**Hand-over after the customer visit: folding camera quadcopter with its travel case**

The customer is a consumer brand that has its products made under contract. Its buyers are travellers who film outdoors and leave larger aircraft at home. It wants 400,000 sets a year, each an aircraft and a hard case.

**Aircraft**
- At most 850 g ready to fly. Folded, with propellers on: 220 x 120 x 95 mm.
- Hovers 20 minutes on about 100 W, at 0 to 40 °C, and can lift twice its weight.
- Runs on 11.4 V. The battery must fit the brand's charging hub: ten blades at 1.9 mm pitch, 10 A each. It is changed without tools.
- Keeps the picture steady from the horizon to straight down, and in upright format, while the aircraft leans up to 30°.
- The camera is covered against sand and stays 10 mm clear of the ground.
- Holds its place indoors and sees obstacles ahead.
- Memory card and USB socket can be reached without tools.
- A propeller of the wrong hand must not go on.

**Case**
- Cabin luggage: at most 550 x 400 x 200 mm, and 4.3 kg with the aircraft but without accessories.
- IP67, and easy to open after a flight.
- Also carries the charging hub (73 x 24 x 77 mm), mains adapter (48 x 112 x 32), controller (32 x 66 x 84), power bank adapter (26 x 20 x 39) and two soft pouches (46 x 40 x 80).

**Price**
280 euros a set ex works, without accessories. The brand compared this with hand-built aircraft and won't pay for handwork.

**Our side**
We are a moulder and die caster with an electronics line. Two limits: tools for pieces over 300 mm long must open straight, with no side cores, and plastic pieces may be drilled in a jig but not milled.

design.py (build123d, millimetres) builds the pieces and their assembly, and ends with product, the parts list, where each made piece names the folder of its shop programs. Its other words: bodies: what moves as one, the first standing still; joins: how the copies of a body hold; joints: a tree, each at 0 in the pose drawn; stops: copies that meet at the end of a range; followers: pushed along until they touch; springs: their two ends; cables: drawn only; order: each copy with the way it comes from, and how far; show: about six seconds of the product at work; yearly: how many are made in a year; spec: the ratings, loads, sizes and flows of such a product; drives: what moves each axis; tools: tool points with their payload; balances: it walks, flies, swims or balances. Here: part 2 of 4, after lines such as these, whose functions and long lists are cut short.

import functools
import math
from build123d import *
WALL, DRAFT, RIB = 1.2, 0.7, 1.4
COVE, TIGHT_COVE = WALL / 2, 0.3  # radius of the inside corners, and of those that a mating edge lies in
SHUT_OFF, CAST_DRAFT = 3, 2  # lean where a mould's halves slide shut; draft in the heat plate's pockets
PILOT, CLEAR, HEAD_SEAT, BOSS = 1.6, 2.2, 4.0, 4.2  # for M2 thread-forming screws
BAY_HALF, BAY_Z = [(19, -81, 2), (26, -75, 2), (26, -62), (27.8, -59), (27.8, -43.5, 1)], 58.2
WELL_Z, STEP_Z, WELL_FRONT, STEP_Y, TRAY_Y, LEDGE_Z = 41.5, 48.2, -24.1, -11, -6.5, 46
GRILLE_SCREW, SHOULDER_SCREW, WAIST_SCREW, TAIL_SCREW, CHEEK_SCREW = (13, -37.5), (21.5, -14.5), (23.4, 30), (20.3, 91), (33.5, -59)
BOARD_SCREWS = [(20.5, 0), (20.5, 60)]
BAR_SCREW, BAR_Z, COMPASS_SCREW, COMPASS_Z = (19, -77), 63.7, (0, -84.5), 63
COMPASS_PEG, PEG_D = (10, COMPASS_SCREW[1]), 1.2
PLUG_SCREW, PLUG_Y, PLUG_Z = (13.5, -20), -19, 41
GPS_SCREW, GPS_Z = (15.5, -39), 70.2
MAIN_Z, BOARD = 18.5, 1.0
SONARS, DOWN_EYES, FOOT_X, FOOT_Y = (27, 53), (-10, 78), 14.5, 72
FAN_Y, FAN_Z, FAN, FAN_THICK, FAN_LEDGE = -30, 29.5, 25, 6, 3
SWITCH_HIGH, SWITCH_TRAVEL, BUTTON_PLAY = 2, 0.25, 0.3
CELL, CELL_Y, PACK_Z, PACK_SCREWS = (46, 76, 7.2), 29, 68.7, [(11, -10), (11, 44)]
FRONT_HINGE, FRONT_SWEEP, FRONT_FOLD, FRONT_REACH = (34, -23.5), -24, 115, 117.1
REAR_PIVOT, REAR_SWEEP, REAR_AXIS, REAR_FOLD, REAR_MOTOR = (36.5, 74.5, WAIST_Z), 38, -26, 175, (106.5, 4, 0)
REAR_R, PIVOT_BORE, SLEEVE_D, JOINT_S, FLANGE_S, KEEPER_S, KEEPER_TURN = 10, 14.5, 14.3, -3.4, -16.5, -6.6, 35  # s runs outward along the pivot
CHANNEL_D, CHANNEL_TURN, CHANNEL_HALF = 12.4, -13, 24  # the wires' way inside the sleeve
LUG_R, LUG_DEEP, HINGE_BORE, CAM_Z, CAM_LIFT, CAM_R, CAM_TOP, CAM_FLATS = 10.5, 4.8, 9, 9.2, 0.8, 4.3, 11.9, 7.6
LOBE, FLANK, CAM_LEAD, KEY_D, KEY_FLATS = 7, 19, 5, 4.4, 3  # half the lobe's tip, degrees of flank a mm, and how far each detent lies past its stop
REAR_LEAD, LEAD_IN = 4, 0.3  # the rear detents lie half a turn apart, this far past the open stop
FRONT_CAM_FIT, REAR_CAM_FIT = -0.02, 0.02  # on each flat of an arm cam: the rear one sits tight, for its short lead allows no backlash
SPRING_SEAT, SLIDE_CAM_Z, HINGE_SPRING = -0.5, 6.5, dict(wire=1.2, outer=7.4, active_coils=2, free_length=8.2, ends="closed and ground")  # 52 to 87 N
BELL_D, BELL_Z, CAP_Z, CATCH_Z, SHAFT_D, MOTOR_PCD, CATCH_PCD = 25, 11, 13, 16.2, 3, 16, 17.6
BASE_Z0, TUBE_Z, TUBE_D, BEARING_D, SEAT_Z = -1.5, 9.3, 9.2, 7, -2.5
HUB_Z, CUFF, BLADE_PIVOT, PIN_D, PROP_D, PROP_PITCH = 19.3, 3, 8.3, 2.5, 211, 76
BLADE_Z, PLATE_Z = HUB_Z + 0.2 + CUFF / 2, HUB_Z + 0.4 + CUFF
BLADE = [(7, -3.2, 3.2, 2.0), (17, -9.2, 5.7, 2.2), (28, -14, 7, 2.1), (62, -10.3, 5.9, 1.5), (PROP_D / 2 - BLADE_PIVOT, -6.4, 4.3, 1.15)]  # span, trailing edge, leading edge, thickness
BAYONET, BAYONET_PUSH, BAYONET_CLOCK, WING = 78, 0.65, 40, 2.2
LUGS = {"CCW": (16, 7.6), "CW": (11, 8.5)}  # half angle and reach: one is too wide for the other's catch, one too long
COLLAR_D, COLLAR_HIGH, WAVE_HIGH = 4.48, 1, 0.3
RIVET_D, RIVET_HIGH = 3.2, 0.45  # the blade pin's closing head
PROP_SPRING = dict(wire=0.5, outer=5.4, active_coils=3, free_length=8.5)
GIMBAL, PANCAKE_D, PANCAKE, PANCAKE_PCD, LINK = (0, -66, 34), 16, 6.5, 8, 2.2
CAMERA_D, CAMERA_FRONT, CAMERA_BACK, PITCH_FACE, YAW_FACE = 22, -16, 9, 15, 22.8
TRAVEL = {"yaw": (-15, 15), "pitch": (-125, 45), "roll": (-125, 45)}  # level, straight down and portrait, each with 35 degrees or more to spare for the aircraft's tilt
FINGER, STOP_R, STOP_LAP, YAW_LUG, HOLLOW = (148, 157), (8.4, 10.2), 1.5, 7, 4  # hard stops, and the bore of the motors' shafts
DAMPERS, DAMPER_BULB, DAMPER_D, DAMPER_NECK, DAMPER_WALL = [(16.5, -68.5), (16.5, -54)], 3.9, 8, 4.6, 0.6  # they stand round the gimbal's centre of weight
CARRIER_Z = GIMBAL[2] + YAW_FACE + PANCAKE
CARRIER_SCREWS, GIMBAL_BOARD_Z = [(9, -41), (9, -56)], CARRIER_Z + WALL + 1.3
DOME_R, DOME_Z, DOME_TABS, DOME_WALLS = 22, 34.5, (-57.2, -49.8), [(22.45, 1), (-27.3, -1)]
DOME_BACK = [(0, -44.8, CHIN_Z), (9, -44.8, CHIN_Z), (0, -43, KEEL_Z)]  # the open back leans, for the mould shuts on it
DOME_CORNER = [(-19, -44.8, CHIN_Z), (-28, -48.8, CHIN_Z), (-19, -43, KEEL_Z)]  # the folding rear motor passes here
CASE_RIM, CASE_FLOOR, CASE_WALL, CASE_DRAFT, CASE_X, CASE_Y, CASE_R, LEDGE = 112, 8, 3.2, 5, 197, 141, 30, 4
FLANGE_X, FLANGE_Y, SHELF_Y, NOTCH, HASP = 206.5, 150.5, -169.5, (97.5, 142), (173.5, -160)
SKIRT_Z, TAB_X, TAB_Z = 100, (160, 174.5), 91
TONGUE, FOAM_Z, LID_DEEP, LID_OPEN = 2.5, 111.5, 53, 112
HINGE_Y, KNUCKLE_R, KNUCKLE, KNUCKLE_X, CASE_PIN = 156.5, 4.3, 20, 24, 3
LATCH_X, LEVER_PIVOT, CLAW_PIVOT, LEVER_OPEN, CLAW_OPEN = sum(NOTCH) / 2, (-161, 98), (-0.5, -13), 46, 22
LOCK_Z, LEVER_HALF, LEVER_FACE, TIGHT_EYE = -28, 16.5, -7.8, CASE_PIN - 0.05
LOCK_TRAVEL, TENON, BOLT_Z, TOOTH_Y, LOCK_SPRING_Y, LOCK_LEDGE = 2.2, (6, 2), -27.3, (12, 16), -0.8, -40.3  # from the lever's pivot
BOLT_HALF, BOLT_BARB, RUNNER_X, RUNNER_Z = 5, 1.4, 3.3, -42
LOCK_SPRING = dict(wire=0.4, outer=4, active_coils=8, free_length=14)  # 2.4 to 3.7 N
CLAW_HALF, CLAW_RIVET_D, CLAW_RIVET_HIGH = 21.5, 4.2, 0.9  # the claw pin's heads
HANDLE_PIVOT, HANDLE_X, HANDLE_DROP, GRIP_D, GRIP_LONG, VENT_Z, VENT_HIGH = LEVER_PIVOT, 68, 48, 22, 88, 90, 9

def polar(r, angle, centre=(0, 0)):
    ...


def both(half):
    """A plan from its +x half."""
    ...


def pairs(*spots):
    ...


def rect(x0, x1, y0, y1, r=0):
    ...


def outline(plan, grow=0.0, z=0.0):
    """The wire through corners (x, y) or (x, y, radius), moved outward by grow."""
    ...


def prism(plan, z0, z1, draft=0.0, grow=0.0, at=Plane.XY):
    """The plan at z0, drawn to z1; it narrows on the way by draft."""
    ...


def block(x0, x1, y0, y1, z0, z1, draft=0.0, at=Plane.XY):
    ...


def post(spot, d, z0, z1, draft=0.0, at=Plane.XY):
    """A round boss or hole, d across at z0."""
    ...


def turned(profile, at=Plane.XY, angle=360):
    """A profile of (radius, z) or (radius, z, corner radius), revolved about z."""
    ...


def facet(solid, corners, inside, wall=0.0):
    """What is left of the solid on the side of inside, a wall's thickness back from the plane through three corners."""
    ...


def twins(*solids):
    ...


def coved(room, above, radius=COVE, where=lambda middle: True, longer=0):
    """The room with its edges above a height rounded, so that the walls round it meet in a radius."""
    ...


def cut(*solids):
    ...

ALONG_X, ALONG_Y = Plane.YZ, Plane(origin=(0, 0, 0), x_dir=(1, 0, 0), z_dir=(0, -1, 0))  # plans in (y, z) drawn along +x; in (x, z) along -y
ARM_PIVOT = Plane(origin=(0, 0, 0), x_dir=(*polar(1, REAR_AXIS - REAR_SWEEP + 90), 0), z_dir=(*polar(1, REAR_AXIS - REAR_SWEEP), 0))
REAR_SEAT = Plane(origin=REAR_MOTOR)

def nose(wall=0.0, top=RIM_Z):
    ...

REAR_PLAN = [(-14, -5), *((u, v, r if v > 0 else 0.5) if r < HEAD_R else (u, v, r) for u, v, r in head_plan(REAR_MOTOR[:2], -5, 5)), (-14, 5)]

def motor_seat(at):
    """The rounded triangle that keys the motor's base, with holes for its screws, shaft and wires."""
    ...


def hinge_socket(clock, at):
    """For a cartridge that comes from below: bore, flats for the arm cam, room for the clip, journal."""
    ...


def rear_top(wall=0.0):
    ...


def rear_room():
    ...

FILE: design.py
def rear_bores():
    """The cartridge's socket with its flats above and below, cored on into the root; the wires' channel lies between the flats, and leaves the sleeve a closed ring."""
    hollow = post((0, 0), HINGE_BORE - 0.14, FLANGE_S + CAM_TOP - 0.5, 9, 0.55, ARM_PIVOT) & block(-3.6, 5, -3.79, 3.79, FLANGE_S + CAM_TOP - 0.5, 9, 0.55, Plane(ARM_PIVOT.location * Rot(0, 0, -REAR_LEAD)))
    fan = [polar(2, CHANNEL_TURN), *(polar(r, CHANNEL_TURN + s * CHANNEL_HALF) for r, s in ((4, -1), (9, -1), (9, 1), (4, 1)))]
    channel = post((0, 0), CHANNEL_D, FLANGE_S + 2, 0, 0.55, ARM_PIVOT) & prism(fan, FLANGE_S + 2, 0, 0.55, at=ARM_PIVOT)
    return [*hinge_socket(-REAR_LEAD, ARM_PIVOT.offset(FLANGE_S))[:2], hollow & block(-20, 20, -3.7, 20, -20, 20), channel]


def make_rear_arm_left():
    """Origin where the pivot's axis meets the middle of the arm."""
    with BuildPart() as arm:
        add((prism(REAR_PLAN, -REAR_R + 1, 12, DRAFT) & rear_top() & block(0, 150, -30, 30, JOINT_S + 0.35, 100, at=ARM_PIVOT)))
        root = turned([(0, JOINT_S), (SLEEVE_D / 2, JOINT_S), (REAR_R, JOINT_S + 0.1), (REAR_R - 0.15, 8), (0, 8.5)], ARM_PIVOT)
        root = facet(root, [(0, -5, -9), (9, -5, -9), (0, -5 + 18 * math.tan(math.radians(DRAFT)), 9)], (0, 0, 0))
        for z in (8, -8):
            root = facet(root, [(0.5, -5, 0), (0.5, -4.9, z), (-10, -1.8, 0)], (0, 0, 0))
        add(root)
        r = SLEEVE_D / 2
        add(turned([(0, FLANGE_S + 3), (r - LEAD_IN, FLANGE_S + 3), (r, FLANGE_S + 3 + LEAD_IN), (r, JOINT_S + 0.2), (0, JOINT_S + 0.2)], ARM_PIVOT))
        groove = turned([(r + 0.2, KEEPER_S - 1.27), (5.7, KEEPER_S - 1.15), (5.7, KEEPER_S + 1.15), (r + 0.2, KEEPER_S + 1.27)], angle=250)
        cut(ARM_PIVOT * groove.rotate(Axis.Z, KEEPER_TURN - 12))  # the keeper screw runs in it; it ends short of the channel
        cut(coved(rear_room(), -REAR_R), block(-0.7, 150, -30, -REAR_R + 1, -30, 100, at=ARM_PIVOT))
        cut(*rear_bores(), *motor_seat(REAR_SEAT))
    return arm.part


def make_rear_arm_right():
    return mirror(make_rear_arm_left(), Plane.YZ)


def make_rear_arm_cover_left():
    u, v, _ = REAR_MOTOR
    foot = rect(u - 9, u + 3.5, v - 5, v + 1, 1.5)
    with BuildPart() as cover:
        add(prism(REAR_PLAN, -REAR_R, -REAR_R + 1) & block(-0.6, 150, -30, 30, JOINT_S + 0.35, 100, at=ARM_PIVOT))
        add([block(14, 86, -3.7, 3.7, -REAR_R + 1, -REAR_R + 2.2), prism(foot, -REAR_R, -REAR_R - 4.5, 5)])
        cut(block(15, 85, -2.7, 2.7, -REAR_R + 1, -REAR_R + 3), prism(foot, -REAR_R + 2, -REAR_R - 3.3, 5, -1))
    return cover.part


def make_rear_arm_cover_right():
    return mirror(make_rear_arm_cover_left(), Plane.YZ)


def make_wire_clip():
    """Stands on the arm's cover and grips the stacked wires, so that folding doesn't pull on the motor."""
    with BuildPart() as clip:
        with BuildSketch(Plane.YZ):
            Polygon((2.6, 0), (2.2, 11.8), (1.2, 11.8), (0.45, 10.8), (0.45, 3.5), (-0.45, 3.5), (-0.45, 10.8), (-1.2, 11.8), (-2.2, 11.8), (-2.6, 0), align=None)
        extrude(amount=2, both=True)
    return clip.part


# ---- Hinge cartridge; front and rear share the shaft and the slide cam: z along its shaft from the seating face of the flange ----
def make_hinge_shaft():
    with BuildPart() as shaft:
        with BuildSketch() as flange:
            Circle(5.3)
            SlotCenterPoint((LUG_R / 2, 0), (LUG_R, 0), 4.6)
            with Locations((LUG_R, 0)):
                Circle(CLEAR / 2, mode=Mode.SUBTRACT)
        extrude(amount=-WALL)
        add(post((0, 0), HINGE_BORE - 0.08, 0, 3.9, 0.55))
        cut(post((0, 0), 7.6, SPRING_SEAT, 5, -0.55))
        add(post((0, 0), KEY_D, SPRING_SEAT, CAM_TOP) & block(-KEY_FLATS / 2, KEY_FLATS / 2, -3, 3, -1, 20))  # the flats key the slide cam
        add(turned([(0, CAM_TOP), (1.15, CAM_TOP), (1.15, CAM_TOP + 0.65), (1.48, CAM_TOP + 0.65), (1.48, 15.1), (1.2, 15.4), (0, 15.4)]))  # groove for DIN 6799 - 2.3
    return shaft.part


def cam_lobes(heading):
    """Two opposite lobes with radial flanks; the arm cam's grooves have the same shape."""
    fan = lambda a, z: outline([polar(r, a + s * (LOBE + FLANK * (CAM_Z - z))) for r, s in ((1.2, -1), (6, -1), (6, 1), (1.2, 1))], z=z)
    return [Solid.make_loft([fan(a, CAM_Z - CAM_LIFT - 0.25), fan(a, CAM_Z + 0.15)], True) for a in (heading, heading + 180)]


def make_slide_cam():
    with BuildPart() as cam:
        add(post((0, 0), 2 * CAM_R, SLIDE_CAM_Z, CAM_Z))
        cut(block(-7, 7, -7, 7, CAM_Z - CAM_LIFT - 0.2, 20).cut(*cam_lobes(90)))
        cut(post((0, 0), KEY_D + 0.1, 0, 20) & block(-KEY_FLATS / 2 - 0.04, KEY_FLATS / 2 + 0.04, -3, 3, -1, 20))
    return cam.part


def arm_cam(fit, *grooves):
    """Greased, it lets go of the arm at about 0.45 N m and pulls it home with 0.12."""
    r, flat, low = CAM_R + 0.1, CAM_FLATS / 2 + fit, CAM_Z - CAM_LIFT
    with BuildPart() as cam:
        add(turned([(0, low), (r, low), (r, CAM_TOP - LEAD_IN), (r - LEAD_IN, CAM_TOP), (0, CAM_TOP)]))
        add(prism(both([(flat, low), (flat, CAM_TOP - LEAD_IN), (flat - LEAD_IN, CAM_TOP)]), -CAM_R, CAM_R, at=ALONG_X), mode=Mode.INTERSECT)  # the wide flats key it, a narrow one takes the gate
        cut(post((0, 0), KEY_D + 0.1, 0, 20))
        for heading in grooves:
            cut(*cam_lobes(heading))
    return cam.part


def make_front_arm_cam():
    return arm_cam(FRONT_CAM_FIT, *(s * (FRONT_FOLD / 2 + CAM_LEAD) for s in (1, -1)))


def make_rear_arm_cam():
    return arm_cam(REAR_CAM_FIT, 0)


def coil(spring, length):
    with BuildPart() as tube:
        with BuildSketch():
            Circle(spring["outer"] / 2)
            Circle(spring["outer"] / 2 - spring["wire"], mode=Mode.SUBTRACT)
        extrude(amount=length)
    return tube.part


FRONT_SINK, REAR_SINK = CAM_LEAD / FLANK, REAR_LEAD / FLANK  # the lobes stand this far up their flanks, and press the open arm on its stop


def make_front_hinge_spring():
    return coil(HINGE_SPRING, SLIDE_CAM_Z - SPRING_SEAT - FRONT_SINK)


def make_rear_hinge_spring():
    return coil(HINGE_SPRING, SLIDE_CAM_Z - SPRING_SEAT - REAR_SINK)


# ---- Rotor: outrunner 2008, catch and folding propeller ----
def seat_mouths():
    """The lead-ins of the two bearing seats."""
    return [post((0, 0), BEARING_D + 2 * LEAD_IN, z, z + way, 45) for z, way in ((BASE_Z0, 1), (TUBE_Z, -1))]


def make_motor_base():
    with BuildPart() as base:
        add(prism([(*polar(14.6, a), 3.6) for a in (0, 120, 240)], SEAT_Z, -0.2))
        add(turned([(0, -0.3), (TUBE_D / 2 + 0.7, -0.3), (TUBE_D / 2 + 0.7, 1.2), (TUBE_D / 2, 1.2), (TUBE_D / 2 - 0.08, TUBE_Z - 0.1), (TUBE_D / 2 - 0.18, TUBE_Z), (0, TUBE_Z)]))
        cut(post((0, 0), BEARING_D, BASE_Z0, 20), post((0, 0), 8.6, SEAT_Z - 1, BASE_Z0), *seat_mouths())
        with PolarLocations(MOTOR_PCD / 2, 3):
            Hole(1)  # M2
    return base.part


def make_stator():
    """Twelve wound teeth, 20 x 8."""
    with BuildPart() as stator:
        with BuildSketch(Plane.XY.offset(1.2)):
            Circle(10)
            with PolarLocations(9, 12, 15):
                Rectangle(4.6, 1, mode=Mode.SUBTRACT)
            Circle(TUBE_D / 2 + 0.02, mode=Mode.SUBTRACT)
        extrude(amount=8)
        with BuildSketch(Plane.XY.offset(0.3)):
            with PolarLocations(7.5, 12):
                Rectangle(3.2, 2.6)
        extrude(amount=9.8)
    return stator.part


def make_magnet_ring():
    """Steel ring with fourteen magnets."""
    with BuildPart() as ring:
        with BuildSketch(Plane.XY.offset(1.2)):
            Circle(11.8)
            Circle(10.25, mode=Mode.SUBTRACT)
            with PolarLocations(11, 14):
                Rectangle(2, 0.9, mode=Mode.SUBTRACT)
        extrude(amount=8)
        add(turned([(11.7, 0.5), (BELL_D / 2, 0.5), (BELL_D / 2, BELL_Z), (11.7, BELL_Z)]))
    return ring.part


def make_bell_cap():
    with BuildPart() as cap:
        add(turned([(SHAFT_D / 2 - 0.01, TUBE_Z + 1), (2.1, TUBE_Z + 1), (3.4, BELL_Z), (10.4, BELL_Z), (10.5, 9.5), (11.68, 9.5), (11.68, BELL_Z), (BELL_D / 2, BELL_Z), (BELL_D / 2 - 0.05, BELL_Z + 1.1), (BELL_D / 2 - 0.9, CAP_Z), (SHAFT_D / 2 + LEAD_IN - 0.01, CAP_Z), (SHAFT_D / 2 - 0.01, CAP_Z - LEAD_IN)]))
        cut(*(prism([(*polar(r, a + t), 0.8) for r, t in ((5.2, -20), (9.8, -22), (9.8, 22), (5.2, 20))], CAP_Z + 1, BELL_Z - 1, 3) for a in (55, 125, 235, 305)))  # cooling air
        with PolarLocations(CATCH_PCD / 2, 2):
            Hole(0.8)  # M1.6
    return cap.part


CLIP_Z, SHAFT_TOP = BASE_Z0 - 1 - WAVE_HIGH - 0.6, PLATE_Z - 1


def make_motor_shaft():
    """Pressed into the bell up to its collar. The end coil of the propeller's spring is sprung over the collar, and stays when the propeller is off."""
    r, rim, top = SHAFT_D / 2, COLLAR_D / 2, CAP_Z + COLLAR_HIGH
    with BuildPart() as shaft:
        add(turned([(0, CLIP_Z - 0.9), (r - 0.2, CLIP_Z - 0.9), (r, CLIP_Z - 0.7), (r, CLIP_Z - 0.05), (1.15, CLIP_Z - 0.05), (1.15, CLIP_Z + 0.6), (r, CLIP_Z + 0.6), (r, SHAFT_TOP - 0.4), (r - 0.4, SHAFT_TOP), (0, SHAFT_TOP)]))  # groove for DIN 6799 - 2.3
        add(turned([(0, CAP_Z), (rim, CAP_Z), (rim, top - LEAD_IN), (rim - LEAD_IN, top), (0, top)]))
    return shaft.part


def sector(r0, r1, a0, a1, z0, z1):
    return turned([(r0, z0), (r1, z0), (r1, z1), (r0, z1)], angle=a1 - a0).rotate(Axis.Z, a0)


def propeller_catch(half, reach):
    """The hub's lugs drop through two gaps, turn under a lip and rise into pockets; the drive presses them on the stop, and the lip holds them when it brakes."""
    under, first, last = CATCH_Z - 1.5, 88 - BAYONET_CLOCK - half, 92 - BAYONET_CLOCK + half
    with BuildPart() as catch:
        add(turned([(5.1, under), (10.3, under), (10.3, CAP_Z), (11.5, CAP_Z), (11.45, CATCH_Z - 0.5), (11, CATCH_Z), (5.1, CATCH_Z)]))
        add([post(polar(CATCH_PCD / 2, a), 4.6, CAP_Z, CATCH_Z - 0.5) & post((0, 0), 22, 0, 20) for a in (0, 180)])
        add([sector(5.25, 10.5, a + 8, a + first - 0.5, CAP_Z, under + 0.2) for a in (0, 180)])
        cut(*(sector(4, reach + 0.3, a + first, a + last, under - 1, under + 0.35) for a in (0, 180)), *(sector(4, reach + 0.3, a + first + BAYONET, a + last + BAYONET, under - 1, 20) for a in (0, 180)))
        cut(*(hole for a in (0, 180) for hole in (post(polar(CATCH_PCD / 2, a), 1.8, 0, 20), post(polar(CATCH_PCD / 2, a), 3.4, CAP_Z + 1.5, 20))))
    return catch.part


def make_catch_ccw():
    return propeller_catch(*LUGS["CCW"])


def make_catch_cw():
    return mirror(propeller_catch(*LUGS["CW"]), Plane.XZ)


HUB_PLAN = rect(-BLADE_PIVOT - 4.3, BLADE_PIVOT + 4.3, -4.3, 4.3, 4.3)
SPRING_TOP = HUB_Z - 1.3


def propeller_hub(half, reach):
    lug = CATCH_Z - 1.15
    with BuildPart() as hub:
        add([prism(HUB_PLAN, HUB_Z - WING, HUB_Z), post((0, 0), 9.8, HUB_Z - WING, HUB_Z), post((0, 0), 9.8, HUB_Z - WING, lug - 1.1, 0.55), post((0, 0), 6, HUB_Z, PLATE_Z, DRAFT)])
        add([sector(4.7, reach, a + 90 - half, a + 90 + half, lug - 1.1, lug) for a in (0, 180)])
        cut(post((0, 0), 6, CAP_Z, SPRING_TOP, 0.55), post((0, 0), SHAFT_D + 0.1, 0, 30))
        with GridLocations(2 * BLADE_PIVOT, 1, 2, 1):
            Hole(PIN_D / 2 + 0.02)
        cut(*(post(s, RIVET_D + 0.3, HUB_Z - WING - 1, HUB_Z - WING + RIVET_HIGH) for s in pairs((BLADE_PIVOT, 0))))
    return hub.part


def make_hub_ccw():
    return propeller_hub(*LUGS["CCW"])


def make_hub_cw():
    return propeller_hub(*LUGS["CW"])


def make_hub_plate():
    with BuildPart() as plate:
        add(prism(HUB_PLAN, PLATE_Z, PLATE_Z + 1.7, 4))
        cut(post((0, 0), 4, PLATE_Z + 1.2, 30), *(hole for s in pairs((BLADE_PIVOT, 0)) for hole in (post(s, PIN_D + 0.1, 0, 30), post(s, 4.2, PLATE_Z + 1, 30))))
    return plate.part


def make_blade_pin():
    """The head bears on z = 0; the tail is riveted over under the hub."""
    r, long = PIN_D / 2, PLATE_Z + 1 - (HUB_Z - WING)
    with BuildPart() as pin:
        add(turned([(0, -long), (RIVET_D / 2, -long), (RIVET_D / 2, RIVET_HIGH - long), (r, RIVET_HIGH - long), (r, 0), (2, 0), (2, 0.75, 0.3), (0, 0.75)]))
    return pin.part


def blade_chord(row):
    """Trailing and leading edge of one section, set to the propeller's pitch."""
    x, trail, lead, _ = row
    slope = PROP_PITCH / (2 * math.pi * (x + BLADE_PIVOT)) * min(1, (x / BLADE[2][0]) ** 1.6)
    return Vector(x, trail, slope * trail), Vector(x, lead, slope * lead)


def make_blade_ccw():
    """Origin on its pin, in the middle of the cuff."""
    sections, land = [], Vector(0, 0, 0.3)
    for row in BLADE:
        trail, lead = blade_chord(row)
        crest, thick = trail + (lead - trail) * 0.6, row[3]
        over, under = (Edge.make_spline([trail + land * s, crest + Vector(0, 0, rise), lead + land * s]) for s, rise in ((1, thick - 0.45), (-1, -0.45)))
        sections.append(Wire([over, Edge.make_line(lead + land, lead - land), under.reversed(), Edge.make_line(trail - land, trail + land)]))
    with BuildPart() as blade:
        add([Solid.make_loft(sections[:3]), Solid.make_loft(sections[2:])])
        add(prism([(-4.4, -4.4, 4.4), (7, -4.4, 9), (21, 0, 1.8), (7, 4.4, 9), (-4.4, 4.4, 4.4)], -CUFF / 2, CUFF / 2))
        Hole(PIN_D / 2 + 0.05)
    return blade.part


def make_blade_cw():
    return mirror(make_blade_ccw(), Plane.XZ)


def make_propeller_spring():
    return coil(PROP_SPRING, SPRING_TOP - CAP_Z)


# ---- Gimbal: origin where its axes cross ----
def tooth(a0, a1, root, level, radii=STOP_R, at=Plane.XY):
    """A hard stop beside a motor, between two angles. It tapers from z = root, and meets its mate at z = level."""
    plan = [polar(r, a) for r, a in ((radii[0], a0), (radii[1], a0), (radii[1], a1), (radii[0], a1))]
    return prism(plan, level + math.copysign(0.5, level - root), root, -1.5, -0.5 * math.tan(math.radians(1.5)), at)


def stop_lugs(finger, travel, wide):
    """The angles of the two lugs that a finger meets at the ends of its travel."""
    first, last = min(finger) + travel[0], max(finger) + travel[1]
    return [(first - wide, first), (last, last + wide)]


def gimbal_link(first, second, *lugs):
    """An L of two round-ended legs. The first lies across z, its motor face at z = first, with the finger of that motor's stop; the second stands along z, its motor face outward at x = -second."""
    r, neck = PANCAKE_D / 2, 5.5
    with BuildPart() as link:
        add([post((0, 0), PANCAKE_D, first, first + LINK), prism([(0, -neck), (0, neck), (-second, neck), (-second, -neck)], first, first + LINK)])
        leg = prism([(-neck, first + 1), (neck, first + 1), (neck, 0), (-neck, 0)], -second, -second + 2.9, at=ALONG_X).fuse(post((0, 0), PANCAKE_D, -second, -second + 2.9, at=ALONG_X))
        add(facet(leg, [(-second + LINK, 0, -r), (-second + LINK, 1, -r), (-second + LINK + 0.5, 0, first)], (-second, 0, 0)))
        chamfer(link.edges().filter_by(Axis.Y).group_by(Axis.Z)[-1].sort_by(Axis.X)[0], 1.6)
        add([tooth(*FINGER, first + 0.5, first - PANCAKE + STOP_LAP), *lugs])
        cut(post((0, 0), 13.2, first + LINK - 1, first + 5), post((0, 0), HOLLOW, first - 1, first + 5), *(post((0, s * PANCAKE_PCD / 2), 1.8, first - 1, first + 5) for s in (1, -1)))
        cut(post((0, 0), HOLLOW, -second - 1, -second + 4, at=ALONG_X), *(post((s * PANCAKE_PCD / 2, 0), 1.8, -second - 1, -second + 4, at=ALONG_X) for s in (1, -1)))
        cut(post((0, 0), HOLLOW, -second + 1.4, -second + 3, -16, ALONG_X))  # bell mouth for the cables
        cut(block(3 - second, -6, -1.7, 1.7, first + LINK - 1, first + 5), block(3 - second, 6 - second, -1.7, 1.7, first - 1, first + 5))  # channel and slot for the cables
        cut(*(post((s * PANCAKE_PCD / 2, 0), 3.5, -second + 1.2, -second + 4, at=ALONG_X) for s in (1, -1)))
    return link.part


def make_pitch_arm():
    spans = stop_lugs([360 - a for a in FINGER], TRAVEL["pitch"], 12)
    lugs = [tooth(*span, LINK - 0.2 - PITCH_FACE, -PITCH_FACE - STOP_LAP, at=ALONG_X) for span in spans]
    ears = [prism([polar(r, a) for r, a in ((7, a0), (9, a0), (9, a1), (7, a1))], -PITCH_FACE, LINK - 0.2 - PITCH_FACE, at=ALONG_X) for a0, a1 in spans]
    return gimbal_link(CAMERA_BACK + PANCAKE, PITCH_FACE, *lugs, *ears)


def make_yaw_arm():
    tail = prism([polar(r, 180 + s * YAW_LUG) for r, s in ((7, -1), (11.5, -1), (11.5, 1), (7, 1))], -YAW_FACE, LINK - 0.2 - YAW_FACE, at=ALONG_X)
    return gimbal_link(PITCH_FACE + PANCAKE, YAW_FACE, tail)


def make_motor_cover():
    with BuildPart() as cover:
        add(turned([(5.53, 0), (6.57, 0), (6.57, 2.15, 0.3), (0, 2.15), (0, 1), (5.53, 1)]))
        cut(block(-7, -4, -1.7, 1.7, -1, 1))  # the cables leave here
    return cover.part


def make_camera_shell():
    """z along the lens, toward the front."""
    r, front, back = CAMERA_D / 2, -CAMERA_FRONT, -CAMERA_BACK + 4
    with BuildPart() as shell:
        add(turned([(r - 1.1, back), (r, back), (r - 0.25, front - 5.5), (r - 0.6, front - 5.2), (r - 0.7, front - 1.2), (r - 1.8, front), (7.6, front), (7.3, front - 1.3), (r - 1.9, front - 1.3)]))
        cut(turned([(8.1, front + 0.1), (8.2, front - 0.25), (8.6, front - 0.25), (8.7, front + 0.1)]))  # the seam of the lens ring
    return shell.part


def make_camera_back():
    r, z = CAMERA_D / 2, -CAMERA_BACK
    with BuildPart() as back:
        add(turned([(HOLLOW / 2, z), (PANCAKE_D / 2, z), (r, z + 2.6), (r, z + 4), (r - 1.14, z + 4), (r - 1.2, z + 5.5), (r - 2.3, z + 5.5), (r - 2.4, z + 2.6), (7, z + 1.2), (HOLLOW / 2, z + 1.2)]))
        add([tooth(*span, z + 2.1, z - STOP_LAP) for span in stop_lugs([270 - a for a in FINGER], TRAVEL["roll"], 26)])  # one is the fin under the camera
        with PolarLocations(PANCAKE_PCD / 2, 2):
            Hole(0.9)
    return back.part


def make_gimbal_carrier():
    """It floats with 1.5 mm free on all sides; its tail is open for the socket under the board."""
    top, stop = CARRIER_Z + WALL, YAW_LUG + TRAVEL["yaw"][1]
    with BuildPart() as carrier:
        add(prism(both([(8, -74.3, 4), (20.3, -72, 3.7), (20.3, -50.3, 3.7), (13, -46, 3), (13, -37, 3), (5.8, -37, 1), (5.8, -46.5, 1)]), CARRIER_Z, top))
        add([post(s, BOSS, CARRIER_Z - 2.2, GIMBAL_BOARD_Z) for s in pairs(*CARRIER_SCREWS)])
        add(twins(tooth(90 - stop - 14, 90 - stop, CARRIER_Z + 0.5, GIMBAL[2] + YAW_FACE - 0.7, (9.3, 11.7), Plane((*GIMBAL[:2], 0)))))
        cut(*(post(s, DAMPER_NECK, 0, 80) for s in pairs(*DAMPERS)), *(post(s, PILOT, 0, 80) for s in pairs(*CARRIER_SCREWS)))
        cut(post(GIMBAL[:2], HOLLOW, 0, 80), *(post(s, 1.8, 0, 80) for s in pairs((PANCAKE_PCD / 2, GIMBAL[1]))))
    return carrier.part


def damper_section():
    """One fold of a bellows between two necks; z = 0 is the underside of the frame's deck."""
    neck, r, t, middle = DAMPER_NECK / 2, DAMPER_D / 2, DAMPER_WALL, WALL + DAMPER_BULB / 2
    outside = [(neck + 0.3, -0.6), (neck + 0.6, 0), (neck, 0), (neck, WALL), (neck + 0.6, WALL), (neck + 0.5, WALL + 0.4), (neck, WALL + 0.5), (neck, middle - 0.5 - t), (r, middle - 0.4 - t, 0.35 + t)]
    inside = [(neck - t, -0.6), (neck - t, middle - 0.5, 0.4), (r - t, middle - 0.4, 0.35)]
    above = lambda half: [(p[0], 2 * middle - p[1], *p[2:]) for p in half]
    return [*outside, *above(outside)[::-1], *above(inside), *inside[::-1]]


def make_damper():
    """Hollow, of 30 Shore A, buttoned into the frame below and the carrier above. On four of them the gimbal bounces at about 25 Hz; the rotors turn at 90 to 150."""
    with BuildPart() as damper:
        add(turned(damper_section()))
    return damper.part


def dome_body(wall=0.0):
    """A ball under the camera that runs back as a trough, and a box beside it for the pitch motor."""
    r, lean = DOME_R - wall, 0.45
    side = [(0, DOME_Z - r), (r, DOME_Z - r, r - 0.4), (r + lean, 60), (0, 60)]
    ball = turned(side, Plane((*GIMBAL[:2], 0), x_dir=(-1, 0, 0), z_dir=(0, 0, 1)), 180)
    trough = prism(both(side[1:3]), 42 - bool(wall), -GIMBAL[1], at=ALONG_Y)
    plan = [(-27.3, -75, 4), (-21.5, -82.5, 4), (-2, -82.5, 7), (-2, -30, 7), (-27.3, -30, 7)]
    box = Solid.make_loft([outline(plan, -wall - inset, z) for inset, z in ((0, 60), (0.4, 20.5 + wall / 2), (3.6 - wall / 2, 15.8 + wall))], True) & block(-40, 0, -90, -42 + bool(wall), 0, 70)
    return ball.fuse(trough, box).clean()


def before_dome_back(solid):
    return facet(facet(solid, DOME_BACK, GIMBAL), DOME_CORNER, GIMBAL)


def dome_tabs():
    """Their outline from the side, widest at the root."""
    return block(-40, 40, DOME_TABS[0] + 0.35, DOME_TABS[1] - 0.35, 60, 0, -SHUT_OFF)


def make_dome():
    """Two tabs rise from its walls and snap through the roof of the bay."""
    top = BAY_Z + WALL + 0.05
    with BuildPart() as dome:
        add(before_dome_back(dome_body()))
        cut(dome_body(WALL), nose(-0.05).cut(dome_tabs()))
        for x, s in DOME_WALLS:
            add(prism([(x - s, top), (x + s * 0.55, top), (x + s * 0.55, top + 0.4), (x - s * 0.2, top + 1.8), (x - s * 0.95, top + 1.8)], -DOME_TABS[1] + 0.35, -DOME_TABS[0] - 0.35, at=ALONG_Y))
    return dome.part


# ---- Boards, bare ----
def bare_board(plan, holes, thick=BOARD, openings=()):
    with BuildPart() as board:
        add(prism(plan, 0, thick))
        with Locations(*holes):
            Hole(CLEAR / 2)
        for spot, d in openings:
            with Locations(spot):
                Hole(d / 2)
    return board.part


def notched(x, y0, y1):
    """The side of a board, round the pillar at the waist."""
    y = WAIST_SCREW[1]
    return [(x, y0, 1), (x, y - 3, 1), (20.5, y - 3, 1), (20.5, y + 3, 1), (x, y + 3, 1), (x, y1, 1)]


BOARDS = {
    "drive": (both([(10.5, -20.5, 1), (10.5, -17, 1), (18.5, -17, 1), (18.5, -11, 1), *notched(24.5, -11, 66)]), pairs(*BOARD_SCREWS), BOARD),
    "main": (both([(18, -21, 1), (18, -11, 1), *notched(26, -11, 86), (14, 86, 1), (14, 97, 1)]), pairs(*BOARD_SCREWS), BOARD),
    "gimbal": (rect(-12, 12, -72, -38, 1), pairs(*CARRIER_SCREWS), 0.8, [(GIMBAL[:2], HOLLOW)]),
    "compass": (rect(-12, 12, -88.3, -80.3, 1), [COMPASS_SCREW], 0.8, [(s, PEG_D + 0.1) for s in pairs(COMPASS_PEG)]),
    "pack": (rect(-17, 17, -18, 48, 2), pairs(*PACK_SCREWS), BOARD),
}

# Where the cables land on the boards
BRIDGES, PHASE_PITCH, CONTROLLER_Y, TRUNK_Y = pairs((8.7, -4), (8.7, 17.5)), 4.2, 46, 52
POLES = {"plus": -4.2, "minus": 4.2}  # x of the two leads, from the pack board through socket and plug down to the drive board
POWER_Y, DATA_PADS, LAMP_PADS, GPS_PLUG = -16.5, [(0, -18.3), (0, -15.3)], pairs((21, -8.3)), (9, 62.3)
# The sockets of the main board are on its underside, open to a finger until the heat plate goes on
MAIN_PLUGS = {"compass": (9.5, -17.5), "fan": (-9, -17.5), "gimbal": (0, -16.1), "camera": (-22, -7.8), "left eye": (9, -7.8), "right eye": (-9, -7.8), "left antenna": (15.5, -8), "right antenna": (-15.5, -8)}
SENSOR_PLUGS, CARD_X = [(22, -7.8), (20, DOWN_EYES[1]), *((-14, y) for y in SONARS)], 17.4
GIMBAL_PLUGS, COMPASS_PLUG = {"feed": (0, -42.6), "yaw": (7, -68.8), "arms": (-7, -68.8)}, (5.6, COMPASS_SCREW[1] + 0.2)
PACK_PADS = {"cell plus": (-4.7, 39.5), "cell minus": (9, 38), "tap 1": (-13.5, 38), "tap 2": (-10, 38), **{pole: (x, -14.5) for pole, x in POLES.items()}, "clock": (0, -15.8), "data": (0, -12.8)}


def make_drive_board():
    return bare_board(*BOARDS["drive"])


def make_main_board():
    return bare_board(*BOARDS["main"])


def make_gimbal_board():
    return bare_board(*BOARDS["gimbal"])


def make_compass_board():
    return bare_board(*BOARDS["compass"])


def make_pack_board():
    return bare_board(*BOARDS["pack"])


# ---- Bought parts ----
def screw(d, long, head_d, head, key):
    with BuildPart() as part:
        add(turned([(0, -long), (d / 2 - 0.2, -long), (d / 2, -long + 0.2), (d / 2, 0), (head_d / 2, 0), (head_d / 2, head, 0.3), (0, head)]))
        with BuildSketch(Plane.XY.offset(head)):
            RegularPolygon(key / 2, 6, major_radius=False)
        extrude(amount=-0.7 * head, mode=Mode.SUBTRACT)
    return part.part


def retaining_clip(groove, outside, thick):
    """DIN 6799."""
    with BuildPart() as clip:
        with BuildSketch():
            Circle(outside / 2)
            Circle(groove / 2, mode=Mode.SUBTRACT)
            Rectangle(outside, 0.84 * groove, align=(Align.MIN, Align.CENTER), mode=Mode.SUBTRACT)
        extrude(amount=thick)
    return clip.part


def o_ring(bore, cord):
    with BuildPart() as ring:
        Torus((bore + cord) / 2, cord / 2)
    return ring.part


def unit(*solids, less=()):
    with BuildPart() as part:
        add(list(solids))
        if less:
            cut(*less)
    return part.part


def make_bearing_outer():
    """F683ZZ, 3 x 7 x 3, with an extended inner ring; the flange bears on z = 0."""
    return unit(turned([(2.2, 0.8), (4.05, 0.8), (4.05, 0), (3.5, 0), (3.5, -2.2), (2.2, -2.2)]))


def make_bearing_inner():
    return unit(turned([(SHAFT_D / 2, 1), (2.15, 1), (2.15, -2.2), (SHAFT_D / 2, -2.2)]))


def make_pancake_stator():
    return unit(post((0, 0), PANCAKE_D, 0, 3.15), post((0, 0), 5.5, 0, 5.5), less=[post((0, 0), HOLLOW, -1, 8), *(post((0, s * PANCAKE_PCD / 2), 1.6, -1, 2.9) for s in (1, -1))])


def make_pancake_rotor():
    """The face that carries the next link is z = 0, as on the stator."""
    return unit(post((0, 0), PANCAKE_D, 0, 3.15), less=[post((0, 0), HOLLOW, -1, 8), post((0, 0), 5.56, 0.97, 8), *(post((0, s * PANCAKE_PCD / 2), 1.6, -1, 2.9) for s in (1, -1))])


def make_fan():
    blades = [Rot(0, 0, 360 / 7 * k) * block(5, 11.6, -0.3, 0.3, -1.8, 1.8).rotate(Axis.X, 45) for k in range(7)]
    struts = [Rot(0, 0, 45 + 90 * k) * block(4, 13, -0.6, 0.6, 2.2, 3) for k in range(4)]
    return unit(prism(rect(-FAN / 2, FAN / 2, -FAN / 2, FAN / 2, 1), -3, 3).cut(post((0, 0), 24, -4, 4)), post((0, 0), 11, -2.5, 3), *struts, *blades)


def make_vision_camera():
    """Looks along +z; its body ends at z = 0."""
    return unit(block(-3.3, 3.3, -3.3, 3.3, -3.5, 0), turned([(0, 0), (2.8, 0), (2.8, 3.2), (1.8, 3.2), (1.2, 2.8), (0, 3)]))


def make_forward_camera():
    return unit(block(-3.3, 3.3, -3.3, 3.3, -3, 0), turned([(0, 0), (3, 0), (3, 8.5), (2, 8.5), (1.4, 8), (0, 8.2)]))


def make_sonar():
    return unit(turned([(0, -3.5), (5.6, -3.5), (5.6, 0), (5, 0), (5, 3.4), (4.2, 3.4), (4, 2.8), (0, 3.2)]))

def make_battery_plug():
    blades = [block(x - 0.3, x + 0.3, -1.5, 1.5, 7, 12.5) for x in (1.9 * (k - 4.5) for k in range(10))]
    return unit(prism(rect(-16, 16, -3.3, 1.3, 2), 0, WALL), block(-11, 11, -3, 3, 0, STEP_Z - PLUG_Z), *blades, less=[post((x, y - PLUG_Y), CLEAR, -1, 2) for x, y in pairs(PLUG_SCREW)])


def make_battery_socket():
    slots = [block(x - 0.3, x + 0.3, -1.6, 1.6, -2, 4.4) for x in (1.9 * (k - 4.5) for k in range(10))]
    return unit(block(-10.1, 10.1, -2.1, 2.1, -WALL, 0), block(-11.5, 11.5, -3, 3, 0, 6), less=slots)


def make_switch():
    return unit(block(-2.6, 2.6, -2.6, 2.6, 0, 1.4), less=[post((0, 0), 2.66, 0.3, 2)])


def make_plunger():
    return unit(post((0, 0), 2.6, 0.3 + SWITCH_TRAVEL, SWITCH_HIGH))


def make_gps():
    return unit(prism(rect(-18, 18, -11, 11, 2), -0.8, 0), prism(rect(-9, 9, -9, 9, 1), 0, 3.4), less=[post(s, CLEAR, -1, 1) for s in pairs((GPS_SCREW[0], 0))])


def make_flight_controller():
    rows = [block(-15, 15, y - 0.6, y + 0.6, 0, 1.2) for y in (-11.5, 11.5)]
    return unit(*rows, block(-17, 17, -12.5, 12.5, 1.2, 2), prism(rect(-15, 15, -7, 8, 2.5), 2, 6.4))


def make_camera_module():
    return unit(block(-5.5, 5.5, -5.5, 5.5, -4, 2), turned([(0, 2), (6, 2), (6, 13.3), (8.5, 13.3), (8.5, 14.7), (7.2, 14.7), (7.2, 15.2), (4, 14.6), (2.4, 14.2), (0, 14.6)]))


# ---- Case ----
CASE_PLAN = rect(-CASE_X, CASE_X, -CASE_Y, CASE_Y, CASE_R)
FLANGE = both([(33, -FLANGE_Y, 14), (47, SHELF_Y, 9), (NOTCH[0], SHELF_Y, 1), (NOTCH[0], -FLANGE_Y), (NOTCH[1], -FLANGE_Y), (NOTCH[1], SHELF_Y, 1), (187, SHELF_Y, 22), (FLANGE_X, -138, 40), (FLANGE_X, FLANGE_Y, CASE_R + 9.5)])
BASE_KNUCKLES, LID_KNUCKLES = ([KNUCKLE_X + KNUCKLE * k for k in range(first, 7, 2)] for first in (0, 1))
LEVER_EYES = [(0, 0), CLAW_PIVOT]
STAY_X, VENT_D, VENT_PLAN = 165, 12, [(-15, 15, 2), (15, 15, 2), (15, -9, 8), (0, -16, 14), (-15, -9, 8)]
VENT_PEG = (11.9, 11.9)  # keeps the vent upright
PIN_HOLES = [(LEVER_PIVOT, (NOTCH[0] - 5, NOTCH[1] + 5)), (HANDLE_PIVOT, (HANDLE_X - 21, HANDLE_X + 21))]
VENT_Y = LEDGE - CASE_Y - CASE_WALL + (CASE_RIM - VENT_Z) * math.tan(math.radians(CASE_DRAFT))
VENT = Plane(origin=(0, VENT_Y, VENT_Z), x_dir=(1, 0, 0), z_dir=(0, -math.cos(math.radians(CASE_DRAFT)), -math.sin(math.radians(CASE_DRAFT))))


def tub(z0, z1, grow, radius):
    """The case's plan, drawn from the rim at z0 to a floor at z1 with a rounded edge."""
    solid = prism(CASE_PLAN, z0, z1, CASE_DRAFT, grow - LEDGE)
    return solid.fillet(radius, solid.edges().group_by(Axis.Z)[0 if z1 < z0 else -1])


def base_room(grow=0.0):
    return tub(CASE_RIM, CASE_FLOOR, grow, 16)


def lid_room(grow=0.0):
    return tub(CASE_RIM + 0.3, CASE_RIM + LID_DEEP, grow, 15)


def bumpers(z0, z1, radius):
    """The wall stands a little proud round the four corners."""
    skin = tub(z0, z1, CASE_WALL + 1.1, radius)
    return [skin & block(*sorted((x, 2 * x)), *sorted((y, 2 * y)), z0, z1, 1) for x in (158, -158) for y in (100, -100)]


def knuckles(starts, z):
    """Solid knuckles on webs that run to the flange at height z."""
    web = sorted((CASE_RIM + 0.3 * (z > CASE_RIM), z))
    spans = [(x + 0.25, x + KNUCKLE - 0.25) for x in starts]
    return twins(*(s for a, b in spans for s in (post((HINGE_Y, CASE_RIM), 2 * KNUCKLE_R, a, b, at=ALONG_X), block(a, b, FLANGE_Y - 1, HINGE_Y, *web))))


def knuckle_slots(starts, d, way):
    """Each knuckle grips the pin from one side at its ends and from the other in its middle, so that the mould needs no side core. way: 1 for the slots that open upward."""
    thirds = {1: ((0, 7), (13, KNUCKLE)), -1: ((7, 13),)}[way]
    plan = [(HINGE_Y - d / 2, CASE_RIM + 6 * way), (HINGE_Y - d / 2, CASE_RIM - way * d / 2, d / 2), (HINGE_Y + d / 2, CASE_RIM - way * d / 2, d / 2), (HINGE_Y + d / 2, CASE_RIM + 6 * way)]
    return twins(*(prism(plan, x + a, x + b, at=ALONG_X) for x in starts for a, b in thirds))


def web(profile, x0, x1, z0, z1):
    """A rib across x with a profile in (y, z); it thins from z0 to z1."""
    return prism(profile, x0 - 1, x1 + 1, at=ALONG_X) & block(x0, x1, -200, 200, z0, z1, 0.55)


def base_moulding():
    under = CASE_RIM - 3.5
    with BuildPart() as base:
        # Beside each padlock hole the skirt has a notch and a rounded tab
        tab = prism([(TAB_X[0], SKIRT_Z + 1), (TAB_X[0] + 1, TAB_Z, 6), (TAB_X[1] - 1, TAB_Z, 6), (TAB_X[1], SKIRT_Z + 1)], 160, 175, at=ALONG_Y)
        add([prism(FLANGE, CASE_RIM, SKIRT_Z, 1), *twins(prism(FLANGE, CASE_RIM, TAB_Z - 1, 1) & tab)])
        cut(prism(FLANGE, under, TAB_Z - 2, -1, -3), block(-NOTCH[0] + 3.5, NOTCH[0] - 3.5, -180, -140, under, 90, -1))
        cut(*twins(block(NOTCH[1] + 4.5, TAB_X[0], -175, -160, SKIRT_Z + 5, SKIRT_Z - 1, -1)))
        add([tub(CASE_RIM, CASE_FLOOR - CASE_WALL, CASE_WALL, 19), *bumpers(under + 1, CASE_FLOOR - CASE_WALL - 1.1, 20)])
        guard = [(-128, under + 1), (SHELF_Y + 0.3, under + 1), (SHELF_Y + 3, 40, 16), (-151, 25, 16), (-120, 19)]
        lug = [(-128, under + 1), (SHELF_Y + 3, under + 1), (SHELF_Y + 4, 92, 7), (-128, 92)]
        tooth_z, (front, back) = LEVER_PIVOT[1] + BOLT_Z + 0.3, (LEVER_PIVOT[0] + y for y in TOOTH_Y)
        rest = [(-128, under + 1), (-FLANGE_Y + 1, under + 1), (front, tooth_z, 0.8), (back, tooth_z), (back + 0.05, tooth_z + 3), (-128, tooth_z + 3)]  # the shut lever lies on it, and its lock hooks behind the tooth
        lean = math.tan(math.radians(LID_OPEN - 90))
        stay_z = lambda y: CASE_RIM + (HINGE_Y - FLANGE_Y) / math.cos(math.atan(lean)) - lean * (y - HINGE_Y) + 0.1
        stay = [(120, under + 1), (160.5, under + 1), (162.5, stay_z(162.5)), (168, stay_z(168)), (167, 92, 6), (120, 55)]
        add(twins(*(web(guard, x, x + 4, under + 1, 15) for x in (NOTCH[0] - 4, NOTCH[1])), *(web(lug, x, x + 4, under + 1, 80) for x in (HANDLE_X - 20, HANDLE_X + 16))))
        add(twins(web(stay, STAY_X, STAY_X + 4, 116, 50), web(rest, LATCH_X - 1.5, LATCH_X + 1.5, under + 1, 55)))
        add(twins(*(block(x, x + 3, -106, 120, CASE_FLOOR - 0.5, 0, 2) for x in (NOTCH[0] - 3, NOTCH[1]))))  # runners to stand on, longer under the open lid
        add(knuckles(BASE_KNUCKLES, CASE_RIM - KNUCKLE_R + 0.3))
        cut(base_room())
        add(prism(CASE_PLAN, CASE_RIM, CASE_RIM + TONGUE, 8, 3.7).cut(prism(CASE_PLAN, CASE_RIM, CASE_RIM + TONGUE, -8, 0.3)))
        cut(*knuckle_slots(BASE_KNUCKLES, CASE_PIN - 0.04, 1), *knuckle_slots(BASE_KNUCKLES, CASE_PIN - 0.04, -1))
        cut(*(post(s, 8, CASE_RIM + 1, under - 1, 1) for s in pairs(HASP)))
    return base.part


def make_case_base():
    with BuildPart() as base:
        add(base_moulding())
        cut(*twins(*(post(pivot, CASE_PIN - 0.05, *span, at=ALONG_X) for pivot, span in PIN_HOLES)), post((0, 0), VENT_D, 2, -6, at=VENT), post(VENT_PEG, 2.5, 2, -1.6, at=VENT))
    return base.part


LID_FLANGE, GROOVE_Z, CATCH_TOP = CASE_RIM + 10.5, CASE_RIM + 7, CASE_RIM + 13


def gasket_groove():
    return prism(CASE_PLAN, CASE_RIM, GROOVE_Z, 1, 5).cut(prism(CASE_PLAN, CASE_RIM, GROOVE_Z, -1, -1))


def make_case_lid():
    """Drawn shut."""
    rim, top = CASE_RIM + 0.3, CASE_RIM + LID_DEEP + CASE_WALL
    with BuildPart() as lid:
        add(prism(FLANGE, rim, LID_FLANGE, 1))
        cut((prism(FLANGE, rim - 1, GROOVE_Z, 1, -2) & block(-220, 220, -200, -122.5, rim - 2, LID_FLANGE, 1)).cut(prism(CASE_PLAN, rim - 2, LID_FLANGE, -1, 6.9), block(-150, 150, -149, 0, rim - 2, LID_FLANGE, -1)))
        add([tub(rim, top, CASE_WALL, 18), *bumpers(LID_FLANGE - 1, top + 1.1, 19)])
        add(twins(block(NOTCH[0] + 1, NOTCH[1] - 1, -FLANGE_Y + 0.3, -FLANGE_Y + 3.3, LID_FLANGE - 1, CATCH_TOP, 2)))  # the claws hook behind these
        guard = [(SHELF_Y + 1, LID_FLANGE - 1), (SHELF_Y + 2, 129, 8), (-134, top + 4.5, 10), (130, top + 4.5, 14), (FLANGE_Y - 6, LID_FLANGE - 1)]
        add(twins(*(web(guard, x, x + 4, LID_FLANGE - 1, top + 5) for x in (NOTCH[0] - 4.5, NOTCH[1] + 0.5))))
        add(knuckles(LID_KNUCKLES, CASE_RIM + KNUCKLE_R - 0.3))
        cut(lid_room(), gasket_groove(), *knuckle_slots(LID_KNUCKLES, CASE_PIN + 0.25, 1), *knuckle_slots(LID_KNUCKLES, CASE_PIN + 0.25, -1))
        cut(*(post(s, 8, GROOVE_Z - 1, LID_FLANGE + 1, 1) for s in pairs(HASP)))
    return lid.part


def make_gasket():
    """Closed-cell EPDM sponge, wider than its groove. The tongue squeezes it by 30%, with about 470 N all round."""
    z0 = CASE_RIM + TONGUE - 1.9
    with BuildPart() as gasket:
        add(prism(CASE_PLAN, GROOVE_Z, z0, 3, 5.3))
        cut(prism(CASE_PLAN, GROOVE_Z, z0, -3, -1.3))
    return gasket.part


def pin(long):
    """The end that enters last is knurled, and bites into the case."""
    with BuildPart() as part:
        Cylinder(CASE_PIN / 2, long, align=(Align.CENTER, Align.CENTER, Align.MIN))
        chamfer(part.edges().filter_by(GeomType.CIRCLE), 0.4)
    return part.part


def make_lid_pin():
    return pin(7 * KNUCKLE)


def make_lever_pin():
    return pin(NOTCH[1] - NOTCH[0] + 8)


def make_short_pin():
    return pin(40)


def make_claw_pin():
    """Headed at the top, and riveted over at the other end."""
    r, rim, end, seat = CASE_PIN / 2, CLAW_RIVET_D / 2, CLAW_HALF, CLAW_HALF - CLAW_RIVET_HIGH
    with BuildPart() as rivet:
        add(turned([(0, -end), (rim, -end), (rim, -seat), (r, -seat), (r, seat), (rim, seat), (rim, end, 0.3), (0, end)]))
    return rivet.part


def symmetric(profile, half, draft=DRAFT):
    """A profile in (y, z), drawn both ways from x = 0."""
    return twins(prism(profile, 0, half, draft, at=ALONG_X))


def lock_slot():
    """Its two ends stop the lock's tenon."""
    return block(-TENON[0] / 2 - 0.15, TENON[0] / 2 + 0.15, BOLT_Z - LOCK_TRAVEL - 0.02, BOLT_Z + TENON[1] + 0.02, -LEVER_FACE + 0.5, 2.5, 0.55, ALONG_Y)


def make_lever():
    """Drawn shut, with its origin on the pivot. The claw's pull passes 3.4 mm inside the pivot and holds it shut. Both pins are tight in their eyes, so the open latch stays where it is put."""
    back = -FLANGE_Y + 1.3 - LEVER_PIVOT[0]
    with BuildPart() as lever:
        add(symmetric([(-4, 4.5, 4), (4.5, 4.5, 4), (5.3, -17, 3), (-3.6, -18.6, 2), (-3.2, -50, 1.4), (-6.4, -50, 1.4), (-7.8, -35), (-7.8, -20, 3), (-4, -16.5, 1)], 23))
        add(prism(both([(LEVER_HALF, 6), (LEVER_HALF, -22), (22.5, -26, 3), (22, -50, 9)]), -12, 12, at=ALONG_Y), mode=Mode.INTERSECT)
        add(symmetric([(4, -13), (back, -14, 1), (back, -16.6, 1), (3, -16.6)], 1.5))  # heel
        cut(*twins(prism([(-1.8, -3.6, 0.6), (2.9, -3.6, 0.6), (3.2, -9.4, 0.6), (-1.8, -9.4, 0.6)], 17, 1.5, 1, at=ALONG_X)))
        cut(*(post(s, TIGHT_EYE, -30, 30, at=ALONG_X) for s in LEVER_EYES), lock_slot())
        add([*symmetric(rect(-4, 2, LOCK_LEDGE - 2, LOCK_LEDGE, 0.4), 3), post((0, LOCK_SPRING_Y), 2.9, LOCK_LEDGE - 0.5, LOCK_LEDGE + 2.5, 4)])  # the seat of the lock's spring
        add(twins(*(post((-7.1 + 0.28 * k, -35 - 3 * k), 2.6, 0, 9, 1.2, ALONG_X) for k in range(4))))  # ribs for the thumb
    return lever.part


def make_lock_button():
    """Slid down, it lets the lever lift. Its tenon passes through the lever into the bolt."""
    with BuildPart() as button:
        add(prism(rect(-8, 8, -3.5, 3.5, 3.4), 0.05, 1.3, 3))
        add(block(-TENON[0] / 2, TENON[0] / 2, BOLT_Z - LOCK_Z, BOLT_Z + TENON[1] - LOCK_Z, 0.05, LEVER_FACE - 0.5, 0.55))
    return button.part


def runner_gap():
    """Between the bolt's runners stand the lock's spring and its seat."""
    top, mouth = BOLT_Z - 3, RUNNER_Z - 10
    return prism(both([(RUNNER_X + (top - mouth) * math.tan(math.radians(DRAFT)), mouth), (RUNNER_X, top, COVE)]), -6, 6, at=ALONG_Y)


def make_lock_bolt():
    """In the lever's coordinates. Its barb stands 1.1 mm behind the tooth on the case, and its ramp lets the lever click shut. Two runners slide on the lever's back, so that it doesn't cock."""
    back, toe, low, high, barb = -3.38, -3.25, BOLT_Z - 3, BOLT_Z + TENON[1], TOOTH_Y[1] + 0.3
    side = [(toe, RUNNER_Z, 0.5), (toe + 2, RUNNER_Z, 0.5), (2.4, low, 1), (barb + 4.7, low), (barb + 4.7, low + 1.6), (barb + 0.6, BOLT_Z + BOLT_BARB), (barb, BOLT_Z + BOLT_BARB), (barb, BOLT_Z),
            (3, BOLT_Z, 1), (2.4, high + 2), (back, high + 2), (back, high - 0.06), (0.55, high - 0.06), (0.55, BOLT_Z + 0.06), (back, BOLT_Z + 0.06)]
    with BuildPart() as bolt:
        add(symmetric(side, BOLT_HALF))
        cut(runner_gap())
        add(post((0, LOCK_SPRING_Y), 2.9, low + 0.5, low - 2.5, 4))
    return bolt.part


def make_lock_spring():
    return coil(LOCK_SPRING, BOLT_Z - 3 - LOCK_LEDGE)


CLAW_REACH, CLAW_NOSE = CATCH_TOP - LEVER_PIVOT[1] - CLAW_PIVOT[1], 3.7 - FLANGE_Y - LEVER_PIVOT[0] - CLAW_PIVOT[0]


def claw_room():
    """Between the cheeks; it opens toward the case."""
    section = [(-7.5, 11), (-12, 10.9), (-12, -8), (20, -8), (20, CLAW_REACH - 1.5), (-7.5, CLAW_REACH - 1.8, 9)]
    return prism(section, -20, 20, at=ALONG_X) & prism(rect(-16.8, 16.8, -9, CLAW_REACH), 13, -21, -0.6, at=ALONG_Y)


def claw_window():
    return prism(rect(-14, 14, 17, 29, 5), 5, 12, 3, at=ALONG_Y)


def make_claw():
    """Drawn shut, with its origin on its pin in the lever."""
    top = CLAW_REACH + 3
    with BuildPart() as claw:
        add(symmetric([(4.5, -4.5, 4), (4.5, 4, 3), (-3, 8, 2), (-3, 17, 3), (6, 22, 3), (6, CLAW_REACH), (CLAW_NOSE - 0.1, CLAW_REACH), (CLAW_NOSE + 0.1, CLAW_REACH - 1.5), (CLAW_NOSE + 3, CLAW_REACH - 1.5), (CLAW_NOSE + 3, top, 3), (-11, top, 13), (-11, 4, 18), (-4, -4.5, 4)], CLAW_HALF))
        add([prism(rect(-CLAW_HALF, CLAW_HALF, -20, top + 0.2, 5), -20, 20, at=ALONG_Y) & prism(rect(-CLAW_HALF - 0.1, CLAW_HALF + 0.1, -11.2, 25, 4), -10, 50)], mode=Mode.INTERSECT)
        cut(claw_room(), claw_window(), post((0, 0), CASE_PIN + 0.04, -30, 30, at=ALONG_X))
        cut(*symmetric([(-2, top + 1), (-1.2, top - 0.6), (7.2, top - 0.6), (8, top + 1)], 30, -DRAFT))  # the shallow channel along its back
        cut(*twins(post((0, 0), CLAW_RIVET_D + 0.3, CLAW_HALF - CLAW_RIVET_HIGH, 30, at=ALONG_X)))
    return claw.part


HANDLE_PLAN = both([(HANDLE_X - 18, 6 - HANDLE_DROP, 8), (HANDLE_X - 13.5, -19, 6), (HANDLE_X - 15.6, -14), (HANDLE_X - 15.6, 6), (HANDLE_X + 15.6, 6), (HANDLE_X + 15.6, -19, 16), (HANDLE_X - 8, -6 - HANDLE_DROP, 22)])


def handle_pockets(s):
    """From one face down to a web: ribbed in the arms, slotted under the grip."""
    x, z = HANDLE_X, -HANDLE_DROP
    ribs = [rect(x - 1, x + 1, -18, 0), rect(40, 90, -19, -17), [(50, -27), (85, -36), (84.5, -38), (49.5, -29)], [(50, -38), (68, -56), (66.6, -57.4), (48.6, -39.4)]]
    arm = prism(HANDLE_PLAN, s * 7, s * 1.4, 2, -2.2, ALONG_Y) & block(GRIP_LONG / 2 + 1.3, 90, -70, -5, s * 7, s * 1.3, 2, ALONG_Y)
    arm = arm.cut(*(prism(rib, s * 8, s, -2, at=ALONG_Y) for rib in ribs))
    return [*twins(*arm.solids()), *(block(6 * k - 1.3, 6 * k + 1.3, z - 8, z + 8, s * 7, s * 1.4, 2, ALONG_Y) for k in range(-7, 8))]


def make_handle():
    """Origin on its pivot, hanging down."""
    with BuildPart() as handle:
        add([prism(HANDLE_PLAN, 0, s * 6, 1, at=ALONG_Y) for s in (1, -1)])
        cut(prism([(-7, 0), (-6.01, 0), (-6.01, 5.7, 5.6), (6.01, 5.7, 5.6), (6.01, 0), (7, 0), (7, 8), (-7, 8)], -100, 100, at=ALONG_X))
        cut(*handle_pockets(1), *handle_pockets(-1), post((0, 0), CASE_PIN + 0.25, -100, 100, at=ALONG_X))
    return handle.part


def make_grip():
    r, half = GRIP_D / 2, GRIP_LONG / 2
    grooves = [c for k in range(6) for x in [11 * (k - 2.5)] for c in ((r, x - 0.7), (r - 0.6, x), (r, x + 0.7))]
    with BuildPart() as grip:
        add(turned([(0, -half - 0.8), (r - 1, -half), (r, -half + 4), *grooves, (r, half - 4), (r - 1, half), (0, half + 0.8)], Plane((0, 0, -HANDLE_DROP), x_dir=(0, 0, 1), z_dir=(1, 0, 0))))
        cut(make_handle())
    return grip.part


VENT_RING, VENT_SQUEEZED, VENT_CLIP, VENT_END = (18, 2), 1.55, (10, 20, 1.2), -CASE_WALL - 3.5


def make_vent():
    """z out of the wall. Air passes the two arcs, the stem and the membrane on its end. The O-ring seals on the wall with about 100 N, which a retaining clip on the stem takes at 6 MPa."""
    r, ring, roof_z = VENT_D / 2 - 0.15, VENT_RING[0] / 2, VENT_HIGH + 0.5
    neck, lip = VENT_CLIP[0] / 2, -CASE_WALL - VENT_CLIP[2]
    stem = [(3.9, roof_z), (4.1, VENT_END), (r - 0.4, VENT_END), (r, VENT_END + 0.4), (r, lip), (neck, lip), (neck, 0.05 - CASE_WALL), (r, 0.05 - CASE_WALL), (r, 0), (r + 0.15, roof_z)]
    with BuildPart() as vent:
        add(prism(VENT_PLAN, 0, VENT_HIGH + 2, 3))
        cut(prism(VENT_PLAN, -1, VENT_HIGH, 3, -1.8))
        add(turned([(ring - 1, 0), (ring, 0), (ring, VENT_SQUEEZED), (ring + 2, VENT_SQUEEZED), (ring + 2.1, roof_z), (ring - 1.1, roof_z)]))
        add([turned(stem), post(VENT_PEG, 2.3, -1.3, 0), post(VENT_PEG, 3.2, 0, roof_z, -0.55)])
        cut(*(sector(2.2, 3.6, a - 55, a + 55, VENT_HIGH - 1, 20) for a in (90, 270)), *(sector(9, 10.6, a - 25, a + 25, VENT_HIGH + 1, 20) for a in (0, 180)))
    return vent.part


# Pockets of the base foam: plan and depth. The folded aircraft lies across the back with its propellers on and its nose to the left
AIRCRAFT_POCKET = [(-87, 41, 3), (-76, 27.5, 3), (-47, 25, 3), (-36, 12.5, 3), (86, 12.5, 3), (94, 20.5, 3), (114, 20.5, 3), (114, 113.5, 3), (94, 113.5, 3), (86, 121.5, 3), (-36, 121.5, 3), (-45, 112, 3), (-78, 112, 3), (-87, 93, 3)]
POCKETS = [(AIRCRAFT_POCKET, 87), (rect(-165, -113, -63, 108, 4), 60), (rect(-171, -96, -112, -86.5, 4), 70), (rect(-78, 79, -114, -108, 2), 80), (rect(30, 57, -98, -77, 1.5), 30), (rect(-14, 20, -150, -124, 4), 34),
           ([(-70, -84, 3), (0, -84, 3), (0, -56, 3), (72, -56, 3), (72, -42, 3), (42, -42, 3), (42, 2, 3), (-57, 2, 3), (-57, -52, 3), (-70, -52, 3)], 84),
           ([(87, -102, 4), (168, -102, 4), (168, 50, 4), (128, 50, 4), (128, 12, 3), (100, 12, 3), (87, 0, 4)], 62), (rect(124, 168, 84, 112, 4), 70)]
